**Background**
A laptop maker is preparing a thin notebook whose 25 W processor sits 190 mm from the vent in its side. It needs a processor cooler with its own fan, fitted as one module on the line or by a service technician. Yearly volume is 300,000. It is a mid-priced product in a competitive trade, so cost counts at every step.

**Goals**
- Carry 25 W continuously, with a third in reserve on heat transport; processor below 95 °C in 35 °C air.
- Take some heat from a row of voltage regulators.
- No loose fasteners; fan replaceable without a new heat sink.
- Fan life 20,000 h; rotor stays in place when the laptop is knocked.
- Mass at most 125 g.

**Constraints**
Origin: centre of the processor's top face; x towards the vent, y towards the hinge, heights towards the bottom shell.
- Processor face up to 24 x 16 mm, pressed with 30 to 70 N. The clamping must bear 70 N without set.
- M2 posts at (±23, ±19), tops at -0.5; at (70.3, 10.6) and (50.3, -31.4), tops at 0; at (137, 64.1), top at -0.3.
- Regulators: 24 x 4 mm, centred on (-3, -28), tops at 1.2.
- Room in plan 220 x 110 mm. Bottom shell at 5.4; beside the mainboard, keyboard deck at -5. Air can enter from both sides.
- Vent 85 mm long, centred on (190, 20).
- Supply 5 V, at most 0.5 A; 25 kHz speed command and speed signal; four-way socket, 1.0 mm pitch.
- The maker has press, moulding, machining, coating, soldering and assembly lines, and buys from the usual thermal, motor, electronics, fastener and converted-film suppliers.

# The design

Coordinates below are from the fan's axis unless stated.

## What the brief comes down to

**1. Air.** Taking 25 W away with a 20 K rise needs 25 / (1.2 x 1005 x 20) = 1.0 litre of air a second.

**2. Force.** Four posts share 30 to 70 N, so each corner gives 7.5 to 17.5 N.

**3. Height.** Only 5.4 mm lies above the processor. Beside the board there are 10.4 mm, but part of that must stay open as intake.

## Moving the heat 200 mm

**4. Fan beside the chip, not on it.** Above the chip, 2 mm of cold plate, 0.7 of intake, two housing plates and running gaps would leave about 0.5 mm of blade. An axial fan beside the board would blow against the deck. So a centrifugal blower, 8 mm high, sits beside the board and blows sideways through fins at the vent.

**5. Heat pipe, not a copper bar.** A bar of the same section (28 mm²) over 207 mm has 0.207 / (390 x 28e-6) = 19 K/W, or over 400 K at 25 W. I buy an 8 mm sintered heat pipe, 270 long, flattened to 11 x 2.7 and rated at 52 W. Its bends are gentle: centre radii of 60, 60 and 25.

**6. Fins.** There are 71 aluminium fins, 0.2 thick, at 1.16 pitch: 81.4 mm, within the vent. They offer about 0.026 m². In 0.96 mm gaps the air takes up about 106 W/m²K, which puts the fins some 22 K above the intake air. Doubling the pitch halves both area and coefficient and gives about 50 K. Flanges set the pitch and close each channel above and below. The stack weighs about 9 g; in copper it would be 30 g and push the module past 125 g. Dark nickel plating lets the aluminium take solder.

## Pressing on the chip without crushing it

**7. Springs set the force.** An M2 screw at 0.2 Nm pulls about 0.2 / (0.2 x 0.002) = 500 N, so a plate screwed straight down could break the processor. Instead two leaf springs, extra-hard stainless 301, 0.5 thick, are riveted to the cold plate. Each arm rises 0.79 when free, and its screw's 3 mm shoulder stops on the post with the arm level. With a lever of 12.1 from the carrier's edge: 3 x 190,000 x 0.047 x 0.79 / 12.1³ = 12 N an arm at most, 11 with some give at the root. Total 44 to 48 N.

**8. Cold plate in two layers.** A 0.8 copper carrier takes pipe, springs and spreader. A 1.2 contact plate, 26 x 18, stands 0.5 beyond the rivet heads, so only it touches the chip.

**9. Captive screws.** A spring screw draws back 1.35 in its arm, which itself rises 0.79: 2.14 against 2.0 of thread. The plate can lie on the chip before any screw starts. The strap and ear screws draw back 2.1.

**10. The rest of the weight.** A cross strap under the pipe and an ear on the blower clamp to the other three posts, so neither hangs on the cold plate.

**11. Regulators.** A 1.0 aluminium spreader on the carrier reaches over them through a 1 mm putty pad.

## Getting air through 8 mm

**12. Inlets on both faces.** The base plate has four windows within radius 25.7; the cover has a 45 mm hole. Out to radius 21 the blades are only 2 high, so air passes over and under them. From radius 24 outward they are 5.7 high.

**13. Blades.** The impeller is 63 across. Our moulders fill 0.8 reliably, and 94 blades of that thickness would nearly shut the passage at the hub (94 x 0.85 = 80 of 88 mm). So 47 run from the hub and 47 start near the rim.

**14. Scroll.** The channel widens from 1.75 mm at the tongue to 14.75 at the front. From x = 24 the front wall steps down and passes 0.2 under the pipe.

**15. A separable joint.** Tape above and below seals the blower to the heat sink. Peeled off once the module is out of the laptop, it frees the blower.

## A motor inside the hub

**16. Three phases, no sensor.** A single-phase motor needs a position sensor set at an angle to the teeth. Three phases with a back-EMF driver need neither. Six teeth face an eight-pole ring magnet across 0.25 mm.

**17. Bearing.** A hardened 1.99 shaft runs in an oiled bronze sleeve of 2.00 bore, 3.5 long, in a brass tube closed at one end to hold oil. Ball bearings cost more. The magnet sits 0.35 off the stator's middle and pulls the shaft onto its thrust pad. A slit washer in the shaft's groove keeps the rotor in.

## How each family is made at 300,000 a year

- **Base plate, cover, carrier, contact plate, springs, strap, spreader:** press tools; bend radii and hole edges to suit the strip.
- **Frame and impeller:** glass-filled PBT moulded onto the base plate and hub shell; draft, and holes that the plastic keys into.
- **Hub shell:** drawn from ferritic stainless, then reamed.
- **Laminations:** stamped and interlocked, then powder coated with bore and pole faces masked.
- **Shaft and tube:** turned; the shaft hardened and ground centreless to one diameter.
- **Fin stack:** stamped and zipped in one die.
- **Films, foams and putty pad:** die-cut.
- **Driver board:** etched, then its parts placed and reflowed.
- **Bought:** heat pipe, magnet, sleeve, wire, screws, washers, rivets, spacers, gasket, cloth tape, paste, lead and plug.

## Order of assembly

1. Solder fins, carrier, contact plate, strap and spacers to the pipe in one low-temperature reflow; mask and paint.
2. Rivet on springs and spreader; fit the spring screws and washers.
3. Mould the frame onto the base; stake in the tube; add thrust pad, retainer and sleeve.
4. Stick on insulator and board; glue on the wound stator and solder its ends.
5. Mould the impeller onto its shell; press in the shaft, glue in the magnet, balance.
6. Push the rotor home; snap on the cover; solder and tape the lead; add film, pads and gasket.
7. Join blower and heat sink; fit strap and ear screws; add tapes, strip, label, putty and paste.

## Check against the brief

- **25 W with a third in reserve (33 W):** not shown yet. The supplier's 52 W is 1.56 times the 33.3 needed, but must be confirmed for the pipe as bent and flattened.
- **Below 95 °C:** to be tested. Thick blades cost airflow, and the fins under the pipe's last bend touch only part of its width.
- **Regulators:** reached; heat taken to be tested. While the putty seats, more than about 4 N on it (48 x 2.7 / 30.7) unloads the chip's edge nearest the regulators until the putty relaxes. It may take up to 7 N, so a softer or smaller pad that seats below 4 N must be found.
- **No loose fasteners:** met.
- **Replaceable fan:** met, with the module out of the laptop. Out there the two tapes alone join the halves, so it must be carried by both; whether they hold while it is fitted is to be tested.
- **20,000 h:** to be tested; the sleeve's open end has no oil cap, and must get one unless the oil is shown to last.
- **Rotor retention:** to be tested.
- **125 g:** met, about 110 g.
- **30 to 70 N on a face up to 24 x 16:** met, 44 to 48 N through a 26 x 18 plate.
- **70 N without set:** met by the springs: at 17.5 N an arm sees 17.5 x 12.1 / 0.1875 = 1,130 MPa. Full-hard 301, whose yield is only sure to reach 965 MPa, would fall 165 short, so both springs are pressed from extra-hard strip with a guaranteed yield of at least 1,300 MPa, which costs more and springs back further in the press tool. Before release samples must bear 70 N, as the reserve is small (1,300 / 1,130 = 1.15). The carrier's front neck sees 35 x 9.4 / 2.77 = 119 MPa, too much for soft copper (about 70), so half-hard (about 180) must be specified.
- **Posts:** not shown. Pulled level, the spring holes lie on 45.8 x 38.1, about 0.13 from the posts' centres, with 0.15 of clearance; the 0.02 left covers no tolerance, so the holes must move onto those centres. Free, the arms slope by 4° and use up that clearance, so how easily the screws start is to be tested.
- **Room 220 x 110:** met by the module itself, 215.5 x 105.7. With the plug as drawn it is 112.8 deep, 2.8 too much: the lead must be laid further in, and the buyer asked where the socket sits.
- **Height:** met at the drawn sizes. The top face is 0.7 below the shell, which squeezes the 1 mm foams and clears the 0.6 taped lead by 0.1, from which the tolerances have yet to be taken; 1.7 stays open at the deck.
- **Vent:** met, 81.4 of 85.
- **0.5 A:** about 0.25 A running. Stalled, 5 / (2 x 4.8 + 1) = 0.47 A with about 1 ohm assumed in the driver; to be tested. A winding a tenth lower in resistance would draw 0.52 A, so the driver chip must limit the current.
- **Signals and socket:** the four-way plug, 1.0 pitch, suits the socket; the signals depend on the driver chip, which isn't drawn, and are to be tested.
- **Cost:** not costed.

design.py (build123d, millimetres) builds the pieces and their assembly, and ends with product, the parts list, where each made piece names the folder of its shop programs. Its other words: bodies: what moves as one, the first standing still; joins: how the copies of a body hold; joints: a tree, each at 0 in the pose drawn; stops: copies that meet at the end of a range; cables: drawn only; order: each copy with the way it comes from, and how far; show: about six seconds of the product at work; part_of: the larger machine; in_place: wound, tied or threaded where it sits; yearly: how many are made in a year; spec: the ratings, loads, sizes and flows of such a product. Part 1 of 2:

FILE: design.py
"""Laptop processor cooler: sprung cold plate, flat heat pipe, fin stack and blower. The blower's axis is x = y = 0."""
from math import atan2, cos, degrees, hypot, radians, sin, tan

from build123d import *


HEIGHT, FILM_T = 8, 0.1  # blower, pipe and fins share one top face
LOW = (Align.CENTER, Align.CENTER, Align.MIN)
HIGH = (Align.CENTER, Align.CENTER, Align.MAX)

# Heat pipe
PIPE_W, PIPE_T = 11, 2.7
PIPE_Z = HEIGHT - PIPE_T
CHIP_X, CHIP_Y = -119, -27.5
PIPE_TIP_X, PIPE_KNEE_X, PIPE_RUN_Y, PIPE_END_X = -140, -76, -54, 46.5
PIPE_SLANT, PIPE_SWEEP_R, PIPE_CORNER_R = 25.5, 60, 25
PIPE_TAPER, PIPE_NECK, PIPE_NECK_W, PIPE_TIP = 8, 6, 4.8, (2.6, 1.8)
LABEL, LABEL_AT = (34, 7), Pos(-78, -28.5) * Rot(Z=-12.5)
PIPE_PAD, PIPE_PAD_AT = (14, 3.2), Pos(-118, -30.6)
DENT_AT, DENT_R, DENT_H = (-132.5, CHIP_Y), 12, 0.2

# Cold plate, about the chip's centre
CARRIER_T, CARRIER_LEFT, CARRIER_RIGHT, CARRIER_FRONT, CARRIER_TONGUE = 0.8, -21.5, 23.5, -9.7, -21
CARRIER_Z = PIPE_Z - CARRIER_T
SEAT_ROOT, SEAT_TIP = (13.5, 10.9), (10.7, 16.2)  # flank of a spring's seat
CONTACT, CONTACT_T, PASTE = (26, 18), 1.2, (20, 13)  # stands 0.5 beyond the rivets' heads
SCREW_X, SCREW_Y, SCREW_HOLE = 22.75, 19, 2.9
SPRING_T, SPRING_W, SPRING_Y, ARM_W, ARM_X, ARM_ROOT = 0.5, 5, 13, 4.5, 11.5, 1.5
ARM_RISE, ARM_BEND_R = 4, 2  # free; pulled level by its screw, each arm presses with about 11 N
ARM_ANGLE = degrees(atan2(SCREW_Y - SPRING_Y, SCREW_X - ARM_X))
ARM_L = hypot(SCREW_Y - SPRING_Y, SCREW_X - ARM_X) - ARM_ROOT
BACK_RIVETS, BACK_PILOT = (-9, 2.5, 9), -4
FRONT_RIVETS, FRONT_PILOT = (-9, 0, 9), 5.5
RIVET_D, RIVET_HOLE, RIVET_HEAD = 1.2, 1.3, (2.1, 0.7)
SPREADER_T, SPREADER_CORNER, SPREADER_RIVETS = 1, 0.35, [(x, -18.3) for x in (-7.5, -0.5, 5.5)]
SPREADER = [(-11, -16), (11, -16), (19, -20.3), (19, -34.5), (12.3, -34.5), (12.3, -39.3),
            (-26.4, -39.3), (-26.4, -34.5), (-27.2, -34.5), (-27.2, -24.6), (-11, -24.6)]
STEP_LINE, STEP_H, STEP_SLOPE = [(-35, -36), (11, -36), (12.5, -32), (27, -32)], 0.7, 30
GAP_PAD, GAP_PAD_AT = (24, 4, 1), (-3, -28)  # putty that seats with under 7 N and relaxes; until then more than about 4 N unloads the chip's nearest edge
SPRING_RIVETS = [*((x, SPRING_Y) for x in BACK_RIVETS), *((x, -SPRING_Y) for x in FRONT_RIVETS)]

# Cross strap and screws
STRAP_AT = Pos(-58.7, -37.9) * Rot(Z=90 - PIPE_SLANT)
STRAP_T, STRAP_W, STRAP_SPAN, STRAP_END, STRAP_RISE, STRAP_SLOPE, STRAP_BEND_R = 0.5, 4.5, 46.5, 2.8, 1, 30, 2
STRAP_RUN = STRAP_RISE / tan(radians(STRAP_SLOPE))
THREAD_D, HEAD_D, HEAD_H, CROSS = 2, 4, 0.6, (2, 0.5, 0.45)
THREAD_L = 2  # M2 x 0.4, into the laptop's posts; each screw draws back far enough to leave its post
SHOULDER_D, SHOULDER_L = 2.6, 3  # a spring's screw seats on its shoulder and leaves the arm free to tilt
WASHER_D, WASHER_BORE, WASHER_T, WASHER_AT, WASHER_GROOVE = 4, 2.1, 0.4, 1.85, 0.45
NECK_D, NECK_HOLE = 1.4, 2.2  # necked screws clamp strap and ear on their posts
NECK_WASHER, SPACER_BORE, SPACER_H = (3, NECK_D), 3.3, 2.5  # washer and thread draw back into the strap's spacer or the ear

# Blower housing
SCROLL_X, SCROLL_Y, SCROLL_R, OUTLET_X = -1.5, -6.5, 41.75, 40.75
BACK_Y, FRONT_Y = SCROLL_Y + SCROLL_R, SCROLL_Y - SCROLL_R
BASE_T, COVER_T, WALL, DRAFT = 0.5, 0.3, 2, 1
BASE_Z, FRAME_Z = HEIGHT - BASE_T, FILM_T + COVER_T
FRAME_H, FRAME_PARTING = BASE_Z - FRAME_Z, 5.8
TONGUE_ANGLE, TONGUE_R = 48, 1
TONGUE_POCKET = [(11.5, 33.4), (22.3, 27), (36, 33.4)]
LIP_L, LIP_GAP = 5, 0.25  # the back wall runs on under the tape and shuts the gap beside the pipe's neck
PIPE_RELIEF_X, PIPE_RELIEF_H = 24, PIPE_Z - FRAME_Z - 0.2  # from here on the wall passes under the pipe
INLET_R, HUB_R = 25.7, 14
COVER_INLET_R = 22.5
NOTCHES, SCALLOP = [(110, 3.2, 1.3), (213, 2.5, 0.7)], (152.5, 5.5, 1.2)  # angle, width or radius, depth
EAR_X, EAR_Y, EAR_W, EAR_R, EAR_TOP = 18, 36.6, 8, 2.3, 7
EAR_T = 1.5  # under the screw's head; the laptop's post rises to the ear's foot
EAR_NECK, STRAP_NECK = EAR_T + SPACER_H, STRAP_T + SPACER_H
CATCH_W, CATCH_RECESS, CATCH_BAR, CATCH_WINDOW, CATCH_SLIT, CATCH_ROOT = 5, 0.6, 1.1, (2.6, 2), 0.6, 1.8
BARB_W, BARB_H, BARB_L, BARB_PLAY = 2.2, 0.6, 1.5, 0.1
LOW_BARB, LOW_ROOT = 3.5, 5  # the front catch is short, under the pipe, and springs on a longer root
PEG_D, PEG_TIP, PEG_HOLE = 1.2, 0.5, 1.4  # two conical pegs draw the cover into place and keep it on its barbs
KEY_HOLE, KEY_D, KEY_H, KEY_INSET = 1.2, 2, 0.45, 1.25
HOOK = [(-0.8, 2), (1.4, 2), (1.4, -3.2), (0.7, -3.2), (0.7, -4.4), (2.9, -4.4), (2.9, 3), (1.5, 4.2), (-0.8, 4.2)]
HOOK_DROP = 2.2  # below the parting
BUMPS, BUMP_D, BUMP_H, DIMPLE_D = [(-6.4, -34.2), (18, -34.2), (33, -16.4)], 5.4, 0.3, 1.6
BEAD_H, BEADS = 0.15, [(Pos(-21.6, -21) * Rot(Z=70), 9, 0.8), (Pos(-22.4, -38.2) * Rot(Z=-27), 5.4, 3.2), (Pos(17.5, -44.6), 14, 0.8), (Pos(28.5, -40.9), 7, 0.8)]
TOOLING_AT, TOOLING_D = (-26.2, -30.4), 1
DISH_D, DISH_H = 8, 0.5  # sinks the staked tube under the hub film, and centres the board
PIP_R, PIP_D, PIP_HOLE = 9.5, 1.2, 2.2  # opposite the lead; keys the board to its slot
WINDOWS = [[(-9, 26.7), (6, 7.2), (9, 6), (19.5, 24), (8, 32)],
           [(25, 13.3), (7.8, -12.4), (24, -17.4), (32, 0)],
           [(-7.8, -11.4), (-14.5, -25.6), (5, -34), (21, -19.6)]]
WINDOW_CORNER, LEAD_WINDOW = 0.9, [(-21.6, 5.9), (-28, 8), (-30, -10), (-21, -18)]

# Lead, along its spoke
LEAD_ANGLE, WIRE_D, PAD_R, PAD_PITCH = 141, 0.5, 9.5, 1.1
LEAD_SLOT, LEAD_SLITS = (7, 6), (31, 9, 0.6, 6)  # start and width; middle, length, width and spacing
LEAD_RISE_R, LEAD_LINING = 15.5, 0.6  # where the cores climb onto the spoke; the insulator's overhang in the slot
LEAD_SPOKE = [(13.6, -1), (LEAD_RISE_R, -1), (LEAD_RISE_R, 1.4), (22.7, 1.4)]  # its edge on the window's side: along and aside
LEAD_TAPE, LEAD_TAPE_R = (7, 14.5), 33
SHEATH_D, SHEATH_BORE, SHEATH_FROM, SHEATH_TO = 1.8, 1.5, Vector(-38.5, 25.2, 2.8), Vector(-55, 34.3, 1.5)
PLUG, PLUG_PITCH, PLUG_AT = (4, 5.4, 1.8), 1, Pos(-64.5, 43) * Rot(Z=135)  # four-way crimp housing, 1.0 pitch

# Fin stack and seals. Each fin's flanges close one channel and set the pitch
FIN_T, FIN_PITCH, FIN_COUNT, FIN_L, FIN_STEP = 0.2, 1.16, 71, 28.3, 11.2
FIN_X, FIN_Y = PIPE_END_X - PIPE_W / 2, BACK_Y - WALL
FIN_H, FIN_SEAT_H, STACK_L = HEIGHT - FILM_T, PIPE_Z - FILM_T, (FIN_COUNT - 1) * FIN_PITCH + FIN_T
STRIP_W, PAD_T = 3.8, 1  # free; the laptop's shell squeezes the foams to 0.7, just clear of the taped lead
ROOF_H, ROOF_END = FIN_H - 0.7, FIN_L - STRIP_W
LANCE_H = ROOF_H - (FIN_PITCH - FIN_T)
FIN_OUTLINE = [(0, 0), (FIN_L, 0), (FIN_L, FIN_H), (FIN_STEP, FIN_H), (FIN_STEP, ROOF_H), (ROOF_END, ROOF_H), (ROOF_END, LANCE_H),
               (FIN_STEP, LANCE_H), (FIN_STEP, FIN_SEAT_H), (0, FIN_SEAT_H)]
FIN_FLANGES = [(0, FIN_L, 0, Align.MIN), (0, FIN_STEP, FIN_SEAT_H, Align.MAX),  # from, to, height of the edge, which face lies on it
               (FIN_STEP, ROOF_END, ROOF_H, Align.MIN), (ROOF_END, FIN_L, FIN_H, Align.MAX)]
LOWER_TAPE_W, LOWER_TAPE_X = 20, 40  # with the seal tape it holds the blower to the fins, and peels off to free it
TAPE_X0, TAPE_X1, TAPE_KNEE_Y, TAPE_STEP, TAPE_RADII = 36.5, 45.8, -33, 1.6, (21, 13)
TAPE_END = [(29.5, -53), (26.6, -51.5), (25.2, -45.5)]
FILM_R, FILM_LOBE, FILM_LOBE_AT = 13, (8, 6), Rot(Z=20) * Pos(10.7, 0)
LONG_PAD, LONG_PAD_AT = (12, 4), Pos(29.2, -32)
MIDDLE_PAD, MIDDLE_PAD_AT = (9.3, 4), Pos(-23.8, -28.2) * Rot(Z=-23)
SHORT_PAD, SHORT_PAD_AT = (4.8, 3.2), Pos(-33.1, -27.6) * Rot(Z=32)
GASKET, GASKET_AT = (9.6, 4, 1.5), Pos(5.5, -32)

# Impeller
IMPELLER_R, IMPELLER_Z, IMPELLER_H, RIM_W, RIM_T = 31.5, 1.1, 5.7, 1.5, 0.8
BLADE_COUNT, BLADE_T, BLADE_DRAFT = 47, 0.8, 0.5  # at the thinnest wall that fills, every second blade starts near the rim
BLADE_LINE = [(13.5, 0), (18, -15.5), (22, -31.5), (31, -44)]  # radius and angle
SHORT_BLADE = 0.4  # its share of the outer arc
ROOT_H, BLADE_RAMP = 2, (21, 24)  # within the inlets the blades are low, and the air passes over and under them

# Motor: three phases in star, six teeth, eight poles, no position sensor; about 4,200 rpm at 5 V and 0.25 A
SHELL_Z, SHELL_T, SHELL_R, SHELL_H, SHELL_CORNER = 0.5, 0.7, 12, 4.7, 1.4
SHELL_COLLAR, SHELL_PILOT, SHELL_KEYS, SHELL_KEY_D, SHELL_KEY_Z = 0.6, 1.9, 3, 1.2, 3.2
MAGNET_Z, MAGNET_H, AIR_GAP, GLUE = 1.9, 2.7, 0.25, 0.04  # set below the stator, the magnet pulls the shaft onto its pad with 0.6 N
BORE, SHAFT_D, SHELL_BORE = 2, 1.99, 1.97
SHAFT_L, GROOVE_Z, GROOVE_W, GROOVE_D, SHAFT_DOME = 6.2, 5, 0.5, 1.4, 0.5
TUBE_Z, TUBE_D, TUBE_BORE, POCKET_D, WELL_D = 2, 7, 4, 3.5, 2.5
SPIGOT_D, RIM_D, RIM_BORE, RIM_H = 5, 5.8, 4.2, 0.3
TUBE_SHOULDER = BASE_Z - DISH_H - TUBE_Z
SLEEVE_Z, SLEEVE_L, SLEEVE_D, THRUST_T = 2.1, 3.5, 4.03, 0.3
RETAINER_D, RETAINER_BORE, RETAINER_T, RETAINER_PLAY = 3, 1.6, 0.25, 0.1  # free to open as the shaft's head passes
SLEEVE_SEAT = SLEEVE_Z + SLEEVE_L - TUBE_Z
TUBE_STEP = SLEEVE_SEAT + RETAINER_T + RETAINER_PLAY
STATOR_Z, STATOR_R, STATOR_BORE, YOKE_R, LAMINATIONS, LAMINATION_T = 2.6, 9.5, 6, 4.3, 4, 0.5
TEETH, TOOTH_W, SHOE_R, SHOE_ARC = 6, 2.2, 8.3, 19.5
INTERLOCKS, INTERLOCK_R, INTERLOCK_D, INTERLOCK_H, INTERLOCK_GRIP = 3, 4.2, 0.8, 0.25, 0.02  # half-sheared pegs lock the stack in the die
STATOR_H, STATOR_COAT = LAMINATIONS * LAMINATION_T, 0.12  # epoxy powder between the stack and the wire; bore, seat and pole faces stay bare
STATOR_SEAT_L = STATOR_Z + STATOR_H - TUBE_Z
COIL_FROM, COIL_TO, COIL_BUILD, PHASE_OHMS = 4.8, 7.8, 0.5, 4.8
TAIL_R, TAIL_D, TAIL_JOINT = 10.4, 0.2, (1, 0.3)  # the wire's ends leave by the slots, to pads beyond the stator that an iron reaches
TAIL_ANGLES = (90, 150, 210, 270)  # U, V and W, each from the tooth before its slot, and the star point
BOARD_R, BOARD_HOLE, BOARD_T = 11.75, 9, 0.8
BOARD_Z = BASE_Z - FILM_T


def polar(radius, angle):
    return radius * cos(radians(angle)), radius * sin(radians(angle))


def on_rim(angle):
    """A place on the housing's round side, with x pointing outward."""
    return Pos(SCROLL_X, SCROLL_Y) * Rot(Z=angle) * Pos(SCROLL_R, 0)


def on_lead(radius, aside, z=0):
    return tuple((Rot(Z=LEAD_ANGLE) * Pos(radius, aside, z)).position)


def on_side(x, way):
    """A place on the housing's back (1) or front (-1) side, with x pointing outward."""
    return Pos(x, SCROLL_Y + way * SCROLL_R) * Rot(Z=90 * way)


TALL_CATCHES, LOW_CATCH = [on_side(29, 1), on_rim(143), on_rim(186.5), on_rim(231.5)], on_side(35, -1)
CATCHES = [*((place, FRAME_PARTING, CATCH_ROOT) for place in TALL_CATCHES), (LOW_CATCH, LOW_BARB, LOW_ROOT)]  # place, height of the barb, depth of the slits
DISHES = [((0, 0), DISH_D), (polar(-PIP_R, LEAD_ANGLE), PIP_D)]
KEY_SEATS = [(on_side(5.5, -1), 5, 7), (on_side(38.4, 1), 3, 3.8)]  # sunk keys: place, reach, width; the second lies under the tape
KEYS = [place * Pos(-KEY_INSET, 0) for place in (on_side(3, 1), on_rim(119), on_rim(197.5), *(seat[0] * Pos(0, 0, -KEY_H) for seat in KEY_SEATS))]
PEGS = [place * Pos(-KEY_INSET, 0) for place in (on_rim(168), on_side(15, -1))]
HOOK_AT = on_rim(133)
ARM_ROOTS = [Pos(side * ARM_X, 0) * Rot(Z=90 - side * (90 - ARM_ANGLE)) * Pos(ARM_ROOT, 0) for side in (1, -1)]
ARM_TILT = Pos(0, 0, SPRING_T + ARM_BEND_R) * Rot(Y=-ARM_RISE) * Pos(0, 0, -SPRING_T - ARM_BEND_R)


def make_heat_pipe():
    slant_end = PIPE_KNEE_X + (CHIP_Y - PIPE_RUN_Y) / tan(radians(PIPE_SLANT))
    start, end = (PIPE_TIP_X + PIPE_TAPER, CHIP_Y), (PIPE_END_X, FIN_Y - PIPE_NECK - PIPE_TAPER)
    hot = Plane(start, x_dir=(0, 1, 0), z_dir=(-1, 0, 0))
    cold = Plane(end, x_dir=(1, 0, 0), z_dir=(0, 1, 0))
    with BuildPart() as pipe:
        with BuildLine():
            FilletPolyline(start, (PIPE_KNEE_X, CHIP_Y), (slant_end, PIPE_RUN_Y), (PIPE_END_X, PIPE_RUN_Y), end,
                           radius=[PIPE_SWEEP_R, PIPE_SWEEP_R, PIPE_CORNER_R])
        with BuildSketch(hot):
            SlotOverall(PIPE_W, PIPE_T)
        sweep()
        for plane, tip in ((hot, PIPE_TIP), (cold, (PIPE_NECK_W, PIPE_T))):  # swaged, sealed ends
            with BuildSketch(plane):
                SlotOverall(PIPE_W, PIPE_T)
            with BuildSketch(plane.offset(PIPE_TAPER)):
                SlotOverall(*tip)
            loft()
        with BuildSketch(cold.offset(PIPE_TAPER)):
            SlotOverall(PIPE_NECK_W, PIPE_T)
        extrude(amount=PIPE_NECK)
        with Locations((*DENT_AT, PIPE_T / 2 + DENT_R - DENT_H)):
            Sphere(DENT_R, rotation=(90, 0, 90), mode=Mode.SUBTRACT)
    return pipe.part


def make_carrier():
    (root_x, root_y), (tip_x, tip_y) = SEAT_ROOT, SEAT_TIP
    half = lambda side, edge: [(side * x, y) for x, y in (
        (tip_x, tip_y), (root_x, root_y), (edge, root_y + (edge - root_x) * tan(radians(ARM_ANGLE))), (edge, CARRIER_FRONT),
        (root_x - 0.5, CARRIER_FRONT), (root_x - 0.5, -root_y - 1), (tip_x, -tip_y), (tip_x, CARRIER_TONGUE))]
    with BuildPart() as carrier:
        with BuildSketch() as plan:
            Polygon(*half(-1, -CARRIER_LEFT), *half(1, CARRIER_RIGHT)[::-1], align=None)
            fillet(plan.vertices(), CARRIER_T / 2)
            with Locations(*SPRING_RIVETS, *SPREADER_RIVETS, (BACK_PILOT, SPRING_Y), (FRONT_PILOT, -SPRING_Y)):
                Circle(RIVET_HOLE / 2, mode=Mode.SUBTRACT)
        extrude(amount=CARRIER_T)
    return carrier.part


def make_patch(length, width, thickness, corner=0.5):
    with BuildPart() as patch:
        with BuildSketch():
            RectangleRounded(length, width, corner)
        extrude(amount=thickness)
    return patch.part


def make_contact_plate():
    return make_patch(*CONTACT, CONTACT_T, 1)


def spring_middle(holes):
    with BuildSketch() as middle:
        inner, outer = (ARM_X + way * SPRING_W / 2 * tan(radians(ARM_ANGLE / 2)) for way in (-1, 1))
        root = [tuple((ARM_ROOTS[0] * Pos(0, way * ARM_W / 2)).position)[:2] for way in (-1, 1)]
        half = [(outer - 0.6, -SPRING_W / 2), *root, (inner + 0.6, SPRING_W / 2)]
        Polygon(*half, *((-x, y) for x, y in half[::-1]), align=None)
        with Locations(*((x, 0) for x in holes)):
            Circle(RIVET_HOLE / 2, mode=Mode.SUBTRACT)
    return middle.sketch


def spring_arm(length):
    with BuildSketch() as arm:
        Rectangle(length, ARM_W, align=(Align.MIN, Align.CENTER))
        with Locations((length, 0)):
            Circle(ARM_W / 2)
            Circle(SCREW_HOLE / 2, mode=Mode.SUBTRACT)
    return arm.sketch


def make_spring(holes):
    with BuildPart() as spring:
        extrude(spring_middle(holes), SPRING_T)
        for root in ARM_ROOTS:
            with BuildSketch(Plane(root * Plane.YZ.location)):
                Rectangle(ARM_W, SPRING_T, align=(Align.CENTER, Align.MIN))
            revolve(axis=Axis((0, 0, SPRING_T + ARM_BEND_R), (0, -1, 0)).located(root), revolution_arc=ARM_RISE)
            extrude(root * ARM_TILT * spring_arm(ARM_L), SPRING_T)
    return spring.part


BACK_HOLES, FRONT_HOLES = (*BACK_RIVETS, BACK_PILOT), [-x for x in (*FRONT_RIVETS, FRONT_PILOT)]


def make_back_spring():
    return make_spring(BACK_HOLES)


def make_front_spring():
    return make_spring(FRONT_HOLES)


def spreader_plan():
    with BuildSketch() as plan:
        Polygon(*SPREADER[::-1], align=None)
        fillet(plan.vertices(), SPREADER_CORNER)
        with Locations(*SPREADER_RIVETS):
            Circle(RIVET_HOLE / 2, mode=Mode.SUBTRACT)
    return plan.sketch


def under_spreader(lift):
    """All that lies under the spreader's lower face (lift 0) or its upper face (lift = thickness)."""
    left, right = STEP_LINE[0][0], STEP_LINE[-1][0]
    with BuildPart() as form:
        with BuildSketch(Plane.XY.offset(lift - STEP_H)) as plateau:
            Polygon(*STEP_LINE, (right, 0), (left, 0), align=None)
            fillet(plateau.vertices(), 2)
            if lift:
                offset(amount=lift * tan(radians(STEP_SLOPE / 2)))
        extrude(amount=STEP_H, taper=90 - STEP_SLOPE)
        with Locations((0, -20, lift - STEP_H)):
            Box(80, 60, 5 + lift, align=HIGH)
    return form.part


def make_spreader():
    with BuildPart() as spreader:
        extrude(spreader_plan(), 2, both=True)
        add(under_spreader(SPREADER_T), mode=Mode.INTERSECT)
        add(under_spreader(0), mode=Mode.SUBTRACT)
    return spreader.part


def strap_plan(span):
    with BuildSketch() as plan:
        SlotCenterToCenter(span, STRAP_W)
        with GridLocations(span, 0, 2, 1):
            Circle(NECK_HOLE / 2, mode=Mode.SUBTRACT)
    return plan.sketch

def make_strap():
    knee = STRAP_SPAN / 2 - STRAP_END
    half = [(knee - STRAP_RUN, 0), (knee, STRAP_RISE), (STRAP_SPAN / 2 + STRAP_W, STRAP_RISE)]
    with BuildPart() as strap:
        with BuildSketch(Plane.XZ.shift_origin((0, 0, STRAP_T / 2))):
            with BuildLine():
                FilletPolyline(*((-x, z) for x, z in half[::-1]), *half, radius=STRAP_BEND_R + STRAP_T / 2)
                offset(amount=STRAP_T / 2)
            make_face()
        extrude(amount=STRAP_W, both=True)
        extrude(strap_plan(STRAP_SPAN), 3, both=True, mode=Mode.INTERSECT)
    return strap.part


def make_fin_stack():
    """Zipper fins, locked to each other above and below; the locks aren't drawn"""
    with BuildPart() as stack:
        with BuildSketch(*(Plane.XY.offset(k * FIN_PITCH) for k in range(FIN_COUNT))):
            Polygon(*FIN_OUTLINE, align=None)
        extrude(amount=FIN_T)
        for start, end, height, face in FIN_FLANGES:
            with Locations((start, height)):
                Box(end - start, FIN_T, STACK_L, align=(Align.MIN, face, Align.MIN))
    return stack.part


def housing_plan():
    """The outline that base plate, frame and cover share."""
    with BuildSketch() as plan:
        with Locations((SCROLL_X, SCROLL_Y)):
            Circle(SCROLL_R)
            Rectangle(OUTLET_X - SCROLL_X, 2 * SCROLL_R, align=(Align.MIN, Align.CENTER))
        with Locations((OUTLET_X, FIN_Y + LIP_GAP)):
            Rectangle(LIP_L, WALL - LIP_GAP, align=Align.MIN)
        for angle, width, depth in NOTCHES:
            with Locations(on_rim(angle)):
                RectangleRounded(2 * depth, width, 0.5, mode=Mode.SUBTRACT)
        angle, radius, depth = SCALLOP
        with Locations(on_rim(angle) * Pos(radius - depth, 0)):
            Circle(radius, mode=Mode.SUBTRACT)
    return plan.sketch


def base_plan():
    slot_from, slot_w = LEAD_SLOT
    slot = [(HUB_R - 2, slot_w / 2), (slot_from, slot_w / 2), (slot_from, -slot_w / 2), (HUB_R - 1.7, -slot_w / 2)]
    with BuildSketch() as windows:
        for corners in WINDOWS:
            Polygon(*corners, align=None)
        Circle(HUB_R - 0.5, mode=Mode.SUBTRACT)
        Polygon(*(on_lead(*corner)[:2] for corner in slot + LEAD_SPOKE), *LEAD_WINDOW, align=None)
        Circle(INLET_R, mode=Mode.INTERSECT)
        fillet(windows.vertices(), WINDOW_CORNER)
    with BuildSketch() as plan:
        add(housing_plan())
        fillet(plan.vertices().sort_by_distance((OUTLET_X, FRONT_Y, 0))[0], PIPE_CORNER_R - PIPE_W / 2 - (FIN_X - OUTLET_X))
        add(windows.sketch, mode=Mode.SUBTRACT)
        with Locations(*TALL_CATCHES):
            RectangleRounded(2 * CATCH_RECESS + 0.6, CATCH_W + 0.6, 0.3, mode=Mode.SUBTRACT)
        with Locations((EAR_X, EAR_Y)):
            Circle(EAR_R, mode=Mode.SUBTRACT)
        with Locations(*((key.position.X, key.position.Y) for key in KEYS)):
            Circle(KEY_HOLE / 2, mode=Mode.SUBTRACT)
        with Locations(TOOLING_AT):
            Circle(TOOLING_D / 2, mode=Mode.SUBTRACT)
        middle, length, width, spacing = LEAD_SLITS
        with Locations(Rot(Z=LEAD_ANGLE) * Pos(middle, 0)), GridLocations(0, spacing, 1, 2):
            SlotOverall(length, width, mode=Mode.SUBTRACT)
    return plan.sketch


def under_base(lift):
    """All that lies under the base plate's lower face (lift 0) or its upper face (lift = thickness)."""
    with BuildPart() as form:
        Box(110, 110, HEIGHT, align=HIGH)
        with Locations(*BUMPS):  # ring-shaped spacer bumps
            Cone(BUMP_D / 2 + BUMP_H, BUMP_D / 2, BUMP_H, align=LOW)
            Cone(DIMPLE_D / 2, DIMPLE_D / 2 + BUMP_H, BUMP_H, align=LOW, mode=Mode.SUBTRACT)
        for at, diameter in DISHES:
            with Locations(at):
                Cone(diameter / 2, diameter / 2 + DISH_H, DISH_H, align=HIGH, mode=Mode.SUBTRACT)
        for place, length, width in BEADS:
            with BuildSketch(Plane(place)):
                RectangleRounded(length, width, 0.35)
            extrude(amount=-BEAD_H, taper=45, mode=Mode.SUBTRACT)
        for place, reach, across in KEY_SEATS:
            with BuildSketch(Plane(place)):
                RectangleRounded(2 * reach, across, 0.8)
            extrude(amount=-KEY_H, taper=45, mode=Mode.SUBTRACT)
    return Pos(0, 0, lift) * form.part


def make_base_plate():
    with BuildPart() as base:
        extrude(base_plan(), 2, both=True)
        add(under_base(BASE_T), mode=Mode.INTERSECT)
        add(under_base(0), mode=Mode.SUBTRACT)
        Hole(SPIGOT_D / 2)
    return base.part


def room_plan():
    """The scroll: it widens anticlockwise from the tongue to the outlet."""
    nose = polar(FIN_Y, TONGUE_ANGLE)
    with BuildSketch() as room:
        with BuildLine():
            ThreePointArc((0, FIN_Y), (WALL - SCROLL_R, SCROLL_Y), (0, FRONT_Y + WALL))
            Polyline((0, FRONT_Y + WALL), (PIPE_END_X, FRONT_Y + WALL), (PIPE_END_X, FIN_Y), (OUTLET_X - 1, FIN_Y), nose)
            RadiusArc(nose, (0, FIN_Y), -FIN_Y)
        make_face()
        fillet(room.vertices().sort_by_distance((*nose, 0))[0], TONGUE_R)
    return room.sketch


def make_frame():
    with BuildSketch() as wall:
        add(housing_plan())
        add(room_plan(), mode=Mode.SUBTRACT)
        with Locations(*TALL_CATCHES):
            Rectangle(2 * CATCH_RECESS, CATCH_W + 0.6, mode=Mode.SUBTRACT)
    parting = Plane.XY.offset(FRAME_PARTING)
    with BuildPart() as frame:
        extrude(parting * wall.sketch, FRAME_PARTING, taper=DRAFT)
        mirror(about=parting, mode=Mode.REPLACE)
        extrude(parting * wall.sketch, FRAME_H - FRAME_PARTING)
        with BuildSketch() as pocket:  # cores out the tongue
            Polygon(*TONGUE_POCKET, align=None)
            fillet(pocket.vertices(), 0.6)
        extrude(amount=FRAME_H - 1.2, taper=DRAFT, mode=Mode.SUBTRACT)
        with Locations((PIPE_RELIEF_X, FRONT_Y, PIPE_RELIEF_H)):
            Box(OUTLET_X, 3 * WALL, HEIGHT, align=(Align.MIN, Align.CENTER, Align.MIN), mode=Mode.SUBTRACT)
        with BuildSketch(Plane(LOW_CATCH)):
            Rectangle(2 * (CATCH_RECESS + 0.1), CATCH_W + 0.8)
        extrude(amount=PIPE_RELIEF_H, taper=DRAFT, mode=Mode.SUBTRACT)
        for place, barb, _ in CATCHES:  # barbs
            with BuildSketch(Plane(place * Pos(-CATCH_RECESS, 0, barb) * Plane.XZ.location)):
                Polygon((BARB_H, 0), (-0.2, 0), (-0.2, -BARB_L), (0, -BARB_L), (BARB_H, -0.2), align=None)
            extrude(amount=BARB_W / 2, both=True)
        with BuildSketch(Plane(HOOK_AT * parting.location)) as hook:
            Polygon(*HOOK, align=None)
            fillet(hook.vertices(), 0.3)
        extrude(amount=FRAME_H - FRAME_PARTING)
        extrude(hook.sketch, -HOOK_DROP, taper=DRAFT)
        with Locations(*PEGS):
            Cone(PEG_TIP / 2, PEG_D / 2, FRAME_Z, align=HIGH)
        with Locations((0, 0, FRAME_H)):
            add(under_base(0), mode=Mode.INTERSECT)
            with Locations(*KEYS):  # keys through the base plate
                Cylinder(KEY_HOLE / 2, BASE_T, align=LOW)
                with Locations((0, 0, BASE_T)):
                    Cylinder(KEY_D / 2, KEY_H, align=LOW)
        with Locations((EAR_X, EAR_Y)):  # room for the screw's head and for the laptop's post
            Cone(EAR_R, EAR_R - FRAME_H * tan(radians(DRAFT)), FRAME_H, align=LOW, mode=Mode.SUBTRACT)
        with BuildSketch(parting) as ear:
            with Locations((EAR_X, EAR_Y + EAR_R)):
                Rectangle(EAR_W, 2 * EAR_R + 0.5, align=(Align.CENTER, Align.MAX))
            fillet(ear.vertices().group_by(Axis.Y)[-1], EAR_R)
        ear_top = EAR_TOP - FRAME_Z
        extrude(amount=ear_top - FRAME_PARTING)
        extrude(ear.sketch, ear_top - EAR_NECK - FRAME_PARTING, taper=DRAFT)
        with BuildSketch(Plane.XY.offset(ear_top - EAR_T)), Locations((EAR_X, EAR_Y + EAR_R)):
            SlotCenterToCenter(2 * EAR_R, SPACER_BORE, rotation=90)
        extrude(amount=-SPACER_H, mode=Mode.SUBTRACT)
        with Locations((EAR_X, EAR_Y)):
            Hole(NECK_HOLE / 2)
    return frame.part


def cover_plan():
    """The cover's flat part"""
    with BuildSketch() as plan:
        add(housing_plan())
        fillet(plan.vertices().filter_by_position(Axis.X, OUTLET_X - 0.1, FIN_X + LIP_L), 0.5)
        for place, _, root in CATCHES:
            with Locations(place):
                RectangleRounded(2 * root, CATCH_W + 2 * CATCH_SLIT, 0.25, mode=Mode.SUBTRACT)
                with Locations((-2 * COVER_T, 0)):
                    Rectangle(root, CATCH_W, align=(Align.MAX, Align.CENTER))
        Circle(COVER_INLET_R, mode=Mode.SUBTRACT)
        with Locations((EAR_X, EAR_Y)):
            Circle(EAR_R, mode=Mode.SUBTRACT)
        with Locations(*PEGS):
            Circle(PEG_HOLE / 2, mode=Mode.SUBTRACT)
        with Locations(TOOLING_AT):
            Circle(TOOLING_D / 2, mode=Mode.SUBTRACT)
    return plan.sketch


def make_cover():
    with BuildPart() as cover:
        extrude(cover_plan(), COVER_T)
        for place, barb, _ in CATCHES:
            window_top = COVER_T + barb + BARB_PLAY
            with BuildSketch(Plane(place * Plane.XZ.location)):
                with Locations((-2 * COVER_T, 2 * COVER_T)):
                    Circle(2 * COVER_T)
                    Circle(COVER_T, mode=Mode.SUBTRACT)
                    Rectangle(1, 1, align=(Align.MIN, Align.MAX), mode=Mode.INTERSECT)
                with Locations((0, 2 * COVER_T)):
                    Rectangle(COVER_T, window_top + CATCH_BAR - 2 * COVER_T, align=(Align.MAX, Align.MIN))
            extrude(amount=CATCH_W / 2, both=True)
            with Locations(place * Pos(0, 0, window_top)):
                Box(2, *CATCH_WINDOW, align=HIGH, mode=Mode.SUBTRACT)
    return cover.part


def shell_form(inset, height):
    """The hub shell's outside (inset 0) or the room in it (inset = thickness)."""
    with BuildPart() as form:
        with Locations((0, 0, inset)):
            Cylinder(SHELL_R - inset, height - inset, align=LOW)
        fillet(form.edges().sort_by(Axis.Z)[0], SHELL_CORNER + SHELL_T - inset)
    return form.part


def make_hub_shell():
    with BuildPart() as shell:
        add(shell_form(0, SHELL_H))
        add(shell_form(SHELL_T, SHELL_H), mode=Mode.SUBTRACT)
        Cylinder((SHELL_PILOT + SHELL_T) / 2, SHELL_T + SHELL_COLLAR, align=LOW)
        Hole(SHELL_BORE / 2)
        with PolarLocations(SHELL_R, SHELL_KEYS), Locations((0, 0, SHELL_KEY_Z)):
            Cylinder(SHELL_KEY_D / 2, 4 * SHELL_T, rotation=(0, 90, 0), mode=Mode.SUBTRACT)
    return shell.part


def make_impeller():
    """Its origin is the hub shell's. The finished rotor is balanced with dabs of putty on the tip ring."""
    foot = IMPELLER_Z - SHELL_Z
    middle = Plane.XY.offset(foot + IMPELLER_H / 2)
    root, bow, turn, tip = (polar(*point) for point in BLADE_LINE)
    inner = ThreePointArc(root, bow, turn)
    outer = TangentArc(turn, tip, tangent=inner % 1)
    with BuildPart() as blades:
        for line in ([inner, outer], Rot(Z=180 / BLADE_COUNT) * outer.edge().trim(1 - SHORT_BLADE, 1)):
            with BuildSketch(middle):
                with BuildLine():
                    add(line)
                    offset(amount=BLADE_T / 2 + IMPELLER_H / 2 * tan(radians(BLADE_DRAFT)))
                make_face()
            extrude(amount=IMPELLER_H / 2, both=True, taper=BLADE_DRAFT)
        low_r, full_r = BLADE_RAMP
        with BuildSketch(Plane.XZ.shift_origin(middle.origin)):
            Polygon((0, ROOT_H / 2), (low_r, ROOT_H / 2), (full_r, IMPELLER_H / 2), (full_r, HEIGHT), (0, HEIGHT), align=None)
            mirror(about=Plane.XZ)
        revolve(axis=Axis.Z, mode=Mode.SUBTRACT)
    with BuildPart() as impeller:
        for reach in (-IMPELLER_H / 2, SHELL_H - middle.origin.Z):
            with BuildSketch(middle):
                Circle(HUB_R)
            extrude(amount=reach, taper=DRAFT)
        add(shell_form(SHELL_T, SHELL_H), mode=Mode.SUBTRACT)
        add(make_hub_shell(), mode=Mode.SUBTRACT)
        Hole(SHELL_R / 2)
        with BuildSketch(middle):  # ring that ties the blade tips
            Circle(IMPELLER_R)
            Circle(IMPELLER_R - RIM_W, mode=Mode.SUBTRACT)
        extrude(amount=RIM_T / 2, both=True)
        with PolarLocations(0, BLADE_COUNT):
            add(blades.part)
    return impeller.part


def make_shaft():
    radius = SHAFT_D / 2
    head = (radius, SHAFT_L - SHAFT_DOME)
    with BuildPart() as shaft:
        with BuildSketch(Plane.XZ):
            with BuildLine():
                Polyline((0, SHAFT_L), (0, 0), (radius - 0.1, 0), (radius, 0.1), (radius, GROOVE_Z),
                         (GROOVE_D / 2, GROOVE_Z), (GROOVE_D / 2, GROOVE_Z + GROOVE_W), (radius, GROOVE_Z + GROOVE_W), head)
                TangentArc((0, SHAFT_L), head, tangent=(1, 0))
            make_face()
        revolve(axis=Axis.Z)
    return shaft.part


def make_bearing_tube(staked=True):
    seat, neck = STATOR_BORE - GLUE, TUBE_SHOULDER + BASE_T
    rim_d = RIM_D if staked else SPIGOT_D
    rim_h = RIM_H * (RIM_D**2 - RIM_BORE**2) / (rim_d**2 - RIM_BORE**2)
    with BuildPart() as tube:
        with BuildSketch(Plane.XZ):
            Polygon(*((d / 2, z) for d, z in (
                (TUBE_BORE + 0.2, 0), (seat - 0.4, 0), (seat, 0.2), (seat, STATOR_SEAT_L), (TUBE_D, STATOR_SEAT_L),
                (TUBE_D, TUBE_SHOULDER), (SPIGOT_D, TUBE_SHOULDER), *([(SPIGOT_D, neck), (rim_d, neck)] if staked else []),
                (rim_d, neck + rim_h), (RIM_BORE, neck + rim_h), (RIM_BORE, neck), (0, neck), (0, TUBE_SHOULDER),
                (WELL_D, TUBE_SHOULDER), (WELL_D, TUBE_STEP), (POCKET_D, TUBE_STEP), (POCKET_D, SLEEVE_SEAT),
                (TUBE_BORE, SLEEVE_SEAT), (TUBE_BORE, 0.1))), align=None)
        revolve(axis=Axis.Z)
    return tube.part


def make_ring(outside, inside, height):
    with BuildPart() as ring:
        Cylinder(outside / 2, height, align=LOW)
        if inside:
            Hole(inside / 2)
    return ring.part


def make_thrust_pad():
    return make_ring(WELL_D - 0.1, 0, THRUST_T)


def make_sleeve():
    with BuildPart() as sleeve:
        add(make_ring(SLEEVE_D, BORE, SLEEVE_L))
        chamfer(sleeve.edges().filter_by(GeomType.CIRCLE).group_by(SortBy.RADIUS)[-1], 0.15)
    return sleeve.part


def make_magnet():
    with BuildPart() as magnet:
        add(make_ring(2 * (SHELL_R - SHELL_T) - GLUE, 2 * (STATOR_R + AIR_GAP), MAGNET_H))
        chamfer(magnet.edges().group_by(Axis.Z)[0].sort_by(SortBy.RADIUS)[-1], 0.5)
    return magnet.part


def lamination_plan():
    with BuildSketch() as tooth:
        Circle(STATOR_R)
        Polygon((0, 0), polar(2 * STATOR_R, -SHOE_ARC), polar(2 * STATOR_R, SHOE_ARC), align=None, mode=Mode.INTERSECT)
        Circle(SHOE_R, mode=Mode.SUBTRACT)
        Rectangle(SHOE_R + 0.5, TOOTH_W, align=(Align.MIN, Align.CENTER))
    with BuildSketch() as plan:
        Circle(YOKE_R)
        with PolarLocations(0, TEETH):
            add(tooth.sketch)
        fillet(plan.vertices(), LAMINATION_T / 2)
        Circle(STATOR_BORE / 2, mode=Mode.SUBTRACT)
    return plan.sketch


def make_lamination():
    with BuildPart() as lamination:
        extrude(lamination_plan(), LAMINATION_T)
        with PolarLocations(INTERLOCK_R, INTERLOCKS):
            Cylinder((INTERLOCK_D + INTERLOCK_GRIP) / 2, LAMINATION_T + INTERLOCK_H, align=LOW)
            Cylinder(INTERLOCK_D / 2, INTERLOCK_H, align=LOW, mode=Mode.SUBTRACT)
    return lamination.part


def make_winding():
    with BuildPart() as coil:
        with BuildSketch(Plane.YZ.offset(COIL_FROM)):
            for cover, mode in ((STATOR_COAT + COIL_BUILD, Mode.ADD), (STATOR_COAT, Mode.SUBTRACT)):
                RectangleRounded(TOOTH_W + 2 * cover, STATOR_H + 2 * cover, cover, mode=mode)
        extrude(amount=COIL_TO - COIL_FROM)
    link_r, link_z, pad_z = COIL_FROM + 0.4, STATOR_H + STATOR_COAT + COIL_BUILD / 2, BOARD_Z - BOARD_T - STATOR_Z
    joint_d, joint_h = TAIL_JOINT
    run = Vector(TAIL_R - link_r, 0, pad_z - joint_h / 2 - link_z)
    with BuildPart() as tail:
        with BuildSketch(Plane((link_r, 0, link_z), z_dir=run)):
            Circle(TAIL_D / 2)
        extrude(amount=run.length)
        with Locations((TAIL_R, 0, pad_z)):
            Cylinder(joint_d / 2, joint_h, align=HIGH)
    with BuildPart() as winding:
        with Locations((0, 0, STATOR_H / 2)), PolarLocations(0, TEETH):
            add(coil.part)
        with Locations((0, 0, link_z)):
            Torus(link_r, TAIL_D)  # crossovers from coil to coil
        with Locations(*(Rot(Z=angle) for angle in TAIL_ANGLES)):
            add(tail.part)
    return winding.part


def make_board():
    with BuildPart() as board:
        add(make_ring(2 * BOARD_R, BOARD_HOLE, BOARD_T))
        with Locations((-PIP_R, 0)):
            Hole(PIP_HOLE / 2)
    return board.part


def make_insulator():
    with BuildPart() as insulator:
        with BuildSketch():
            Circle(BOARD_R)
            Circle(BOARD_HOLE / 2, mode=Mode.SUBTRACT)
            Rectangle(2 * BOARD_R, LEAD_SLOT[1] - 2 * LEAD_LINING, align=(Align.MIN, Align.CENTER), mode=Mode.SUBTRACT)
            with Locations((-BOARD_R, 0)):
                SlotCenterToCenter(2 * (BOARD_R - PIP_R), 3, mode=Mode.SUBTRACT)
        extrude(amount=FILM_T)
    return insulator.part

def make_hub_film():
    with BuildPart() as film:
        with BuildSketch():
            Circle(FILM_R)
            with Locations(FILM_LOBE_AT):
                RectangleRounded(*FILM_LOBE, 2.2)
        extrude(amount=FILM_T)
    return film.part


def make_seal_tape():
    with BuildPart() as tape:
        with BuildSketch():
            with BuildLine():
                run = Polyline((TAPE_X0, TAPE_KNEE_Y), (TAPE_X0, BACK_Y), (TAPE_X1, BACK_Y), (TAPE_X1, TAPE_KNEE_Y), (TAPE_X1 - TAPE_STEP, TAPE_KNEE_Y))
                RadiusArc(run @ 1, TAPE_END[0], TAPE_RADII[0])
                Polyline(*TAPE_END)
                RadiusArc(run @ 0, TAPE_END[-1], TAPE_RADII[1])
            make_face()
        extrude(amount=FILM_T)
    return tape.part


def make_lower_tape():
    return make_patch(LOWER_TAPE_W, STACK_L, FILM_T)


def make_lead_tape():
    width, length = LEAD_TAPE
    half = [(2 * WIRE_D, WIRE_D), (3.5 * WIRE_D, 0), (length / 2, 0)]
    under = [*((-y, z) for y, z in half[::-1]), *half]
    with BuildPart() as tape:
        with BuildSketch(Plane.YZ):
            Polygon(*under, *((y, z + FILM_T) for y, z in under[::-1]), align=None)
        extrude(amount=width / 2, both=True)
    return tape.part


def make_label():
    return make_patch(*LABEL, FILM_T)


def make_outlet_strip():
    return make_patch(STRIP_W, STACK_L, PAD_T)


def make_long_pad():
    return make_patch(*LONG_PAD, PAD_T)


def make_middle_pad():
    return make_patch(*MIDDLE_PAD, PAD_T)


def make_short_pad():
    return make_patch(*SHORT_PAD, PAD_T)


def make_pipe_pad():
    return make_patch(*PIPE_PAD, PAD_T)


def make_gap_pad():
    return make_patch(*GAP_PAD)


def make_gasket():
    with BuildPart() as gasket:
        Box(*GASKET, align=LOW)
        fillet(gasket.edges().filter_by(Axis.X), 0.5)
    return gasket.part


def make_plug():
    length, width, height = PLUG
    with BuildPart() as plug:
        Box(length, width - 0.8, height, align=LOW)
        with Locations((0.5 - length / 2, 0)):
            Box(1, width, height, align=LOW)
        with Locations((length / 2, 0, height / 2)), GridLocations(0, PLUG_PITCH, 1, 4):
            Box(length, 0.5, 0.7, mode=Mode.SUBTRACT)
        with Locations((0, 0, height)), GridLocations(0, PLUG_PITCH, 1, 4):
            Box(1.2, 0.5, 0.4, mode=Mode.SUBTRACT)
    return plug.part


def make_screw(shank_d, shank_l):
    """M2 x 0.4 with a wafer head and a cross recess, and a plain shoulder or neck above its thread."""
    with BuildPart() as screw:
        Cylinder(HEAD_D / 2, HEAD_H, align=LOW)
        fillet(screw.edges().sort_by(Axis.Z)[-1], 0.25)
        Cylinder(shank_d / 2, shank_l, align=HIGH)
        with Locations((0, 0, -shank_l)):
            Cylinder(THREAD_D / 2, THREAD_L, align=HIGH)
        with Locations((0, 0, HEAD_H)), PolarLocations(0, 2, start_angle=30, angular_range=180):
            Box(*CROSS, align=HIGH, mode=Mode.SUBTRACT)
    return screw.part


def make_captive_screw():
    with BuildPart() as screw:
        add(make_screw(SHOULDER_D, SHOULDER_L))
        with Locations((0, 0, -WASHER_AT - WASHER_GROOVE)):
            add(make_ring(HEAD_D, WASHER_BORE, WASHER_GROOVE), mode=Mode.SUBTRACT)
    return screw.part


def make_rivet(sheet):
    grip, (head_d, head_h) = CARRIER_T + sheet, RIVET_HEAD
    with BuildPart() as rivet:
        with BuildSketch(Plane.XZ):
            with BuildLine():
                TangentArc((0, head_h), (head_d / 2, 0), tangent=(1, 0))
                Polyline((head_d / 2, 0), (RIVET_D / 2, 0), (RIVET_D / 2, -grip), (head_d / 2, -grip))
                TangentArc((0, -grip - head_h), (head_d / 2, -grip), tangent=(1, 0))
                Line((0, -grip - head_h), (0, head_h))
            make_face()
        revolve(axis=Axis.Z)
    return rivet.part


CHIP, TOP, MOTOR = Pos(CHIP_X, CHIP_Y), Pos(0, 0, HEIGHT), Rot(Z=LEAD_ANGLE)
SPRINGS = [CHIP * Pos(0, SPRING_Y, PIPE_Z), CHIP * Pos(0, -SPRING_Y, PIPE_Z) * Rot(Z=180)]
SCREW_SEATS = [spring * root * ARM_TILT * Pos(ARM_L, 0, SPRING_T) for spring in SPRINGS for root in ARM_ROOTS]
STRAP_SEATS, EAR_SEAT = [STRAP_AT * Pos(way * STRAP_SPAN / 2, 0, PIPE_Z + STRAP_RISE) for way in (1, -1)], Pos(EAR_X, EAR_Y, EAR_TOP)
NECK_ENDS = [*(seat * Pos(0, 0, -STRAP_NECK) for seat in STRAP_SEATS), EAR_SEAT * Pos(0, 0, -EAR_NECK)]
SHEATH, SHEATH_L = Plane(SHEATH_FROM, z_dir=SHEATH_TO - SHEATH_FROM), (SHEATH_TO - SHEATH_FROM).length

if __name__ == "__main__":
    captive, washer = make_captive_screw(), make_ring(WASHER_D, WASHER_BORE, WASHER_T)
    strap_screw, spacer, neck_washer = make_screw(NECK_D, STRAP_NECK), make_ring(STRAP_W, SPACER_BORE, SPACER_H), make_ring(*NECK_WASHER, WASHER_T)
    rivet, long_rivet, lamination = make_rivet(SPRING_T), make_rivet(SPREADER_T), make_lamination()
    assembly = Compound(children=[
        Pos(0, 0, BASE_Z) * make_base_plate(),  # Base plate-1
        Pos(0, 0, FRAME_Z) * make_frame(),  # Frame-1
        Pos(0, 0, FILM_T) * make_cover(),  # Cover-1
        EAR_SEAT * make_screw(NECK_D, EAR_NECK),  # Ear screw-1
        Pos(0, 0, TUBE_Z) * make_bearing_tube(),  # Bearing tube-1
        Pos(0, 0, SHELL_Z + SHAFT_L) * make_thrust_pad(),  # Thrust pad-1
        Pos(0, 0, SLEEVE_Z + SLEEVE_L) * make_ring(RETAINER_D, RETAINER_BORE, RETAINER_T),  # Shaft retainer-1
        Pos(0, 0, SLEEVE_Z) * make_sleeve(),  # Sleeve bearing-1
        MOTOR * Pos(0, 0, BOARD_Z) * make_insulator(),  # Insulator-1
        MOTOR * Pos(0, 0, BOARD_Z) * Rot(X=180) * make_board(),  # Driver board-1
        *[MOTOR * Pos(0, 0, STATOR_Z + k * LAMINATION_T) * lamination for k in range(LAMINATIONS)],  # Lamination
        MOTOR * Pos(0, 0, STATOR_Z) * make_winding(),  # Winding-1
        Pos(0, 0, SHELL_Z) * make_hub_shell(),  # Hub shell-1
        Pos(0, 0, SHELL_Z) * make_impeller(),  # Impeller-1
        Pos(0, 0, SHELL_Z) * make_shaft(),  # Shaft-1
        Pos(0, 0, MAGNET_Z) * make_magnet(),  # Ring magnet-1
        Pos(0, 0, PIPE_Z + PIPE_T / 2) * make_heat_pipe(),  # Heat pipe-1
        Pos(FIN_X, FIN_Y, FILM_T) * Rot(X=90) * make_fin_stack(),  # Fin stack-1
        CHIP * Pos(0, 0, CARRIER_Z) * make_carrier(),  # Carrier-1
        CHIP * Pos(0, 0, CARRIER_Z - CONTACT_T) * make_contact_plate(),  # Contact plate-1
        CHIP * Pos(0, 0, CARRIER_Z - CONTACT_T - FILM_T) * make_patch(*PASTE, FILM_T),  # Thermal paste-1
        SPRINGS[0] * make_back_spring(),  # Back spring-1
        SPRINGS[1] * make_front_spring(),  # Front spring-1
        CHIP * Pos(0, 0, PIPE_Z) * make_spreader(),  # Spreader-1
        CHIP * Pos(*GAP_PAD_AT, PIPE_Z - GAP_PAD[2]) * make_gap_pad(),  # Gap pad-1
        *[CHIP * Pos(x, y, PIPE_Z + SPRING_T) * rivet for x, y in SPRING_RIVETS],  # Rivet
        *[CHIP * Pos(x, y, PIPE_Z + SPREADER_T) * long_rivet for x, y in SPREADER_RIVETS],  # Long rivet
        STRAP_AT * Pos(0, 0, PIPE_Z - STRAP_T) * make_strap(),  # Strap-1
        *[seat * captive for seat in SCREW_SEATS],  # Captive screw
        *[seat * Pos(0, 0, -WASHER_AT - WASHER_T) * washer for seat in SCREW_SEATS],  # Retaining washer
        *[seat * strap_screw for seat in STRAP_SEATS],  # Strap screw
        *[end * spacer for end in NECK_ENDS[:2]],  # Strap spacer
        *[end * neck_washer for end in NECK_ENDS],  # Neck washer
        TOP * make_hub_film(),  # Hub film-1
        TOP * make_seal_tape(),  # Seal tape-1
        Pos(LOWER_TAPE_X, FIN_Y - STACK_L / 2) * make_lower_tape(),  # Lower tape-1
        TOP * MOTOR * Pos(LEAD_TAPE_R, 0) * make_lead_tape(),  # Lead tape-1
        TOP * LABEL_AT * make_label(),  # Label-1
        TOP * Pos(FIN_X + FIN_L - STRIP_W / 2, FIN_Y - STACK_L / 2) * make_outlet_strip(),  # Outlet strip-1
        TOP * LONG_PAD_AT * make_long_pad(),  # Long pad-1
        TOP * MIDDLE_PAD_AT * make_middle_pad(),  # Middle pad-1
        TOP * SHORT_PAD_AT * make_short_pad(),  # Short pad-1
        TOP * PIPE_PAD_AT * make_pipe_pad(),  # Pipe pad-1
        TOP * GASKET_AT * make_gasket(),  # Earthing gasket-1
        SHEATH.location * make_ring(SHEATH_D, SHEATH_BORE, SHEATH_L),  # Lead sheath-1
        PLUG_AT * make_plug(),  # Plug-1
    ])


def made(name, material, finish, **more):
    return {name: {"folder": name.lower().replace(" ", "_"), "material": material, "finish": finish, **more}}


def bought(name, what, material, finish, **more):
    return {name: {"bought": what, "material": material, "finish": finish, **more}}


def copies(name, count):
    return [f"{name}-{k + 1}" for k in range(count)]


def m2(start):
    return [{"male": True, "d": THREAD_D, "pitch": 0.4, "from": [0, 0, -start], "to": [0, 0, -start - THREAD_L]}]


def lead_wire(core):
    """One of four cores: from its pad on the board along the spoke, under the hook and through the sheath to its terminal."""
    aside, rise = core - 1.5, HEIGHT + WIRE_D / 2
    out, along, into = on_lead(1, 0), SHEATH.z_dir, Plane(PLUG_AT).x_dir
    bundle = Vector(0, 0, (core % 2 - 0.5) * WIRE_D) + Vector(0, 0, 1).cross(along) * (core // 2 - 0.5) * WIRE_D
    points = [(on_lead(PAD_R, aside * PAD_PITCH, BOARD_Z + WIRE_D / 2), out), (on_lead(FILM_R, (aside + 0.5) * WIRE_D, BOARD_Z + WIRE_D / 2), out),
              (on_lead(LEAD_RISE_R, (aside + 0.5) * WIRE_D, rise), out), (on_lead(LEAD_TAPE_R + LEAD_TAPE[0] / 2, aside * WIRE_D, rise), out),
              ((HOOK_AT * Pos(0.2, aside * WIRE_D, rise)).position, Plane(HOOK_AT).x_dir),
              ((HOOK_AT * Pos(1, aside * WIRE_D, BASE_Z)).position, (0, 0, -1)),
              ((HOOK_AT * Pos(1, aside * WIRE_D, FRAME_Z + FRAME_PARTING - HOOK_DROP)).position, (0, 0, -1)),
              ((HOOK_AT * Pos(2.5, 2.5, SHEATH_FROM.Z)).position + bundle, (-1, 0, 0)),
              (SHEATH_FROM + bundle, along), (SHEATH_TO + bundle, along),
              ((PLUG_AT * Pos(-PLUG[0] * 1.6, aside * WIRE_D / 2, PLUG[2] / 2)).position, into),
              ((PLUG_AT * Pos(-PLUG[0] / 2, aside * PLUG_PITCH, PLUG[2] / 2)).position, into)]
    return {"d": WIRE_D, "finish": "black rubber", "through": [["frame", at, way] for at, way in points]}


BLACK, GREY, FOAM = "#222326 paint", "#4c4c50 paint", "#18191b rubber"
UP, DOWN = {"from": [0, 0, 1], "travel": 15}, {"from": [0, 0, -1], "travel": 15}
STUCK_ON = ["Hub film-1", "Lead tape-1", "Long pad-1", "Middle pad-1", "Short pad-1", "Earthing gasket-1"]
STATOR, SPACERS = copies("Lamination", LAMINATIONS), copies("Strap spacer", 2)
CAPTIVES = [  # screw, its washer, what it hangs in, its seat, how far it draws back
    *((f"Captive screw-{k + 1}", f"Retaining washer-{k + 1}", ("Back spring-1", "Front spring-1")[k // 2], seat, WASHER_AT - SPRING_T) for k, seat in enumerate(SCREW_SEATS)),
    *((f"Strap screw-{k + 1}", f"Neck washer-{k + 1}", "Strap-1", seat, SPACER_H - WASHER_T) for k, seat in enumerate(STRAP_SEATS)),
    ("Ear screw-1", "Neck washer-3", "Frame-1", EAR_SEAT, SPACER_H - WASHER_T)]
SCREWS_IN = [{"put": [name], "from": tuple(way * Plane(seat).z_dir), "travel": 10}
             for screw, washer, _, seat, _ in CAPTIVES for name, way in ((screw, 1), (washer, -1))]

product = {
    "name": "Laptop processor cooler with blower and heat pipe",
    "yearly": 300000,
    "part_of": "laptop",
    "pieces": {
        **made("Base plate", "steel DC01", GREY),
        **made("Frame", "PBT-GF30 V0", "#38383b plastic"),
        **made("Cover", "stainless steel 304", "blackened steel"),  # half-hard strip (yield 750 MPa), so that its catches spring back
        **made("Bearing tube", "brass C260", "brass", set=True),
        **made("Thrust pad", "PET", "black plastic"),
        **made("Insulator", "PET", "black plastic"),
        **made("Driver board", "FR4", "green plastic"),
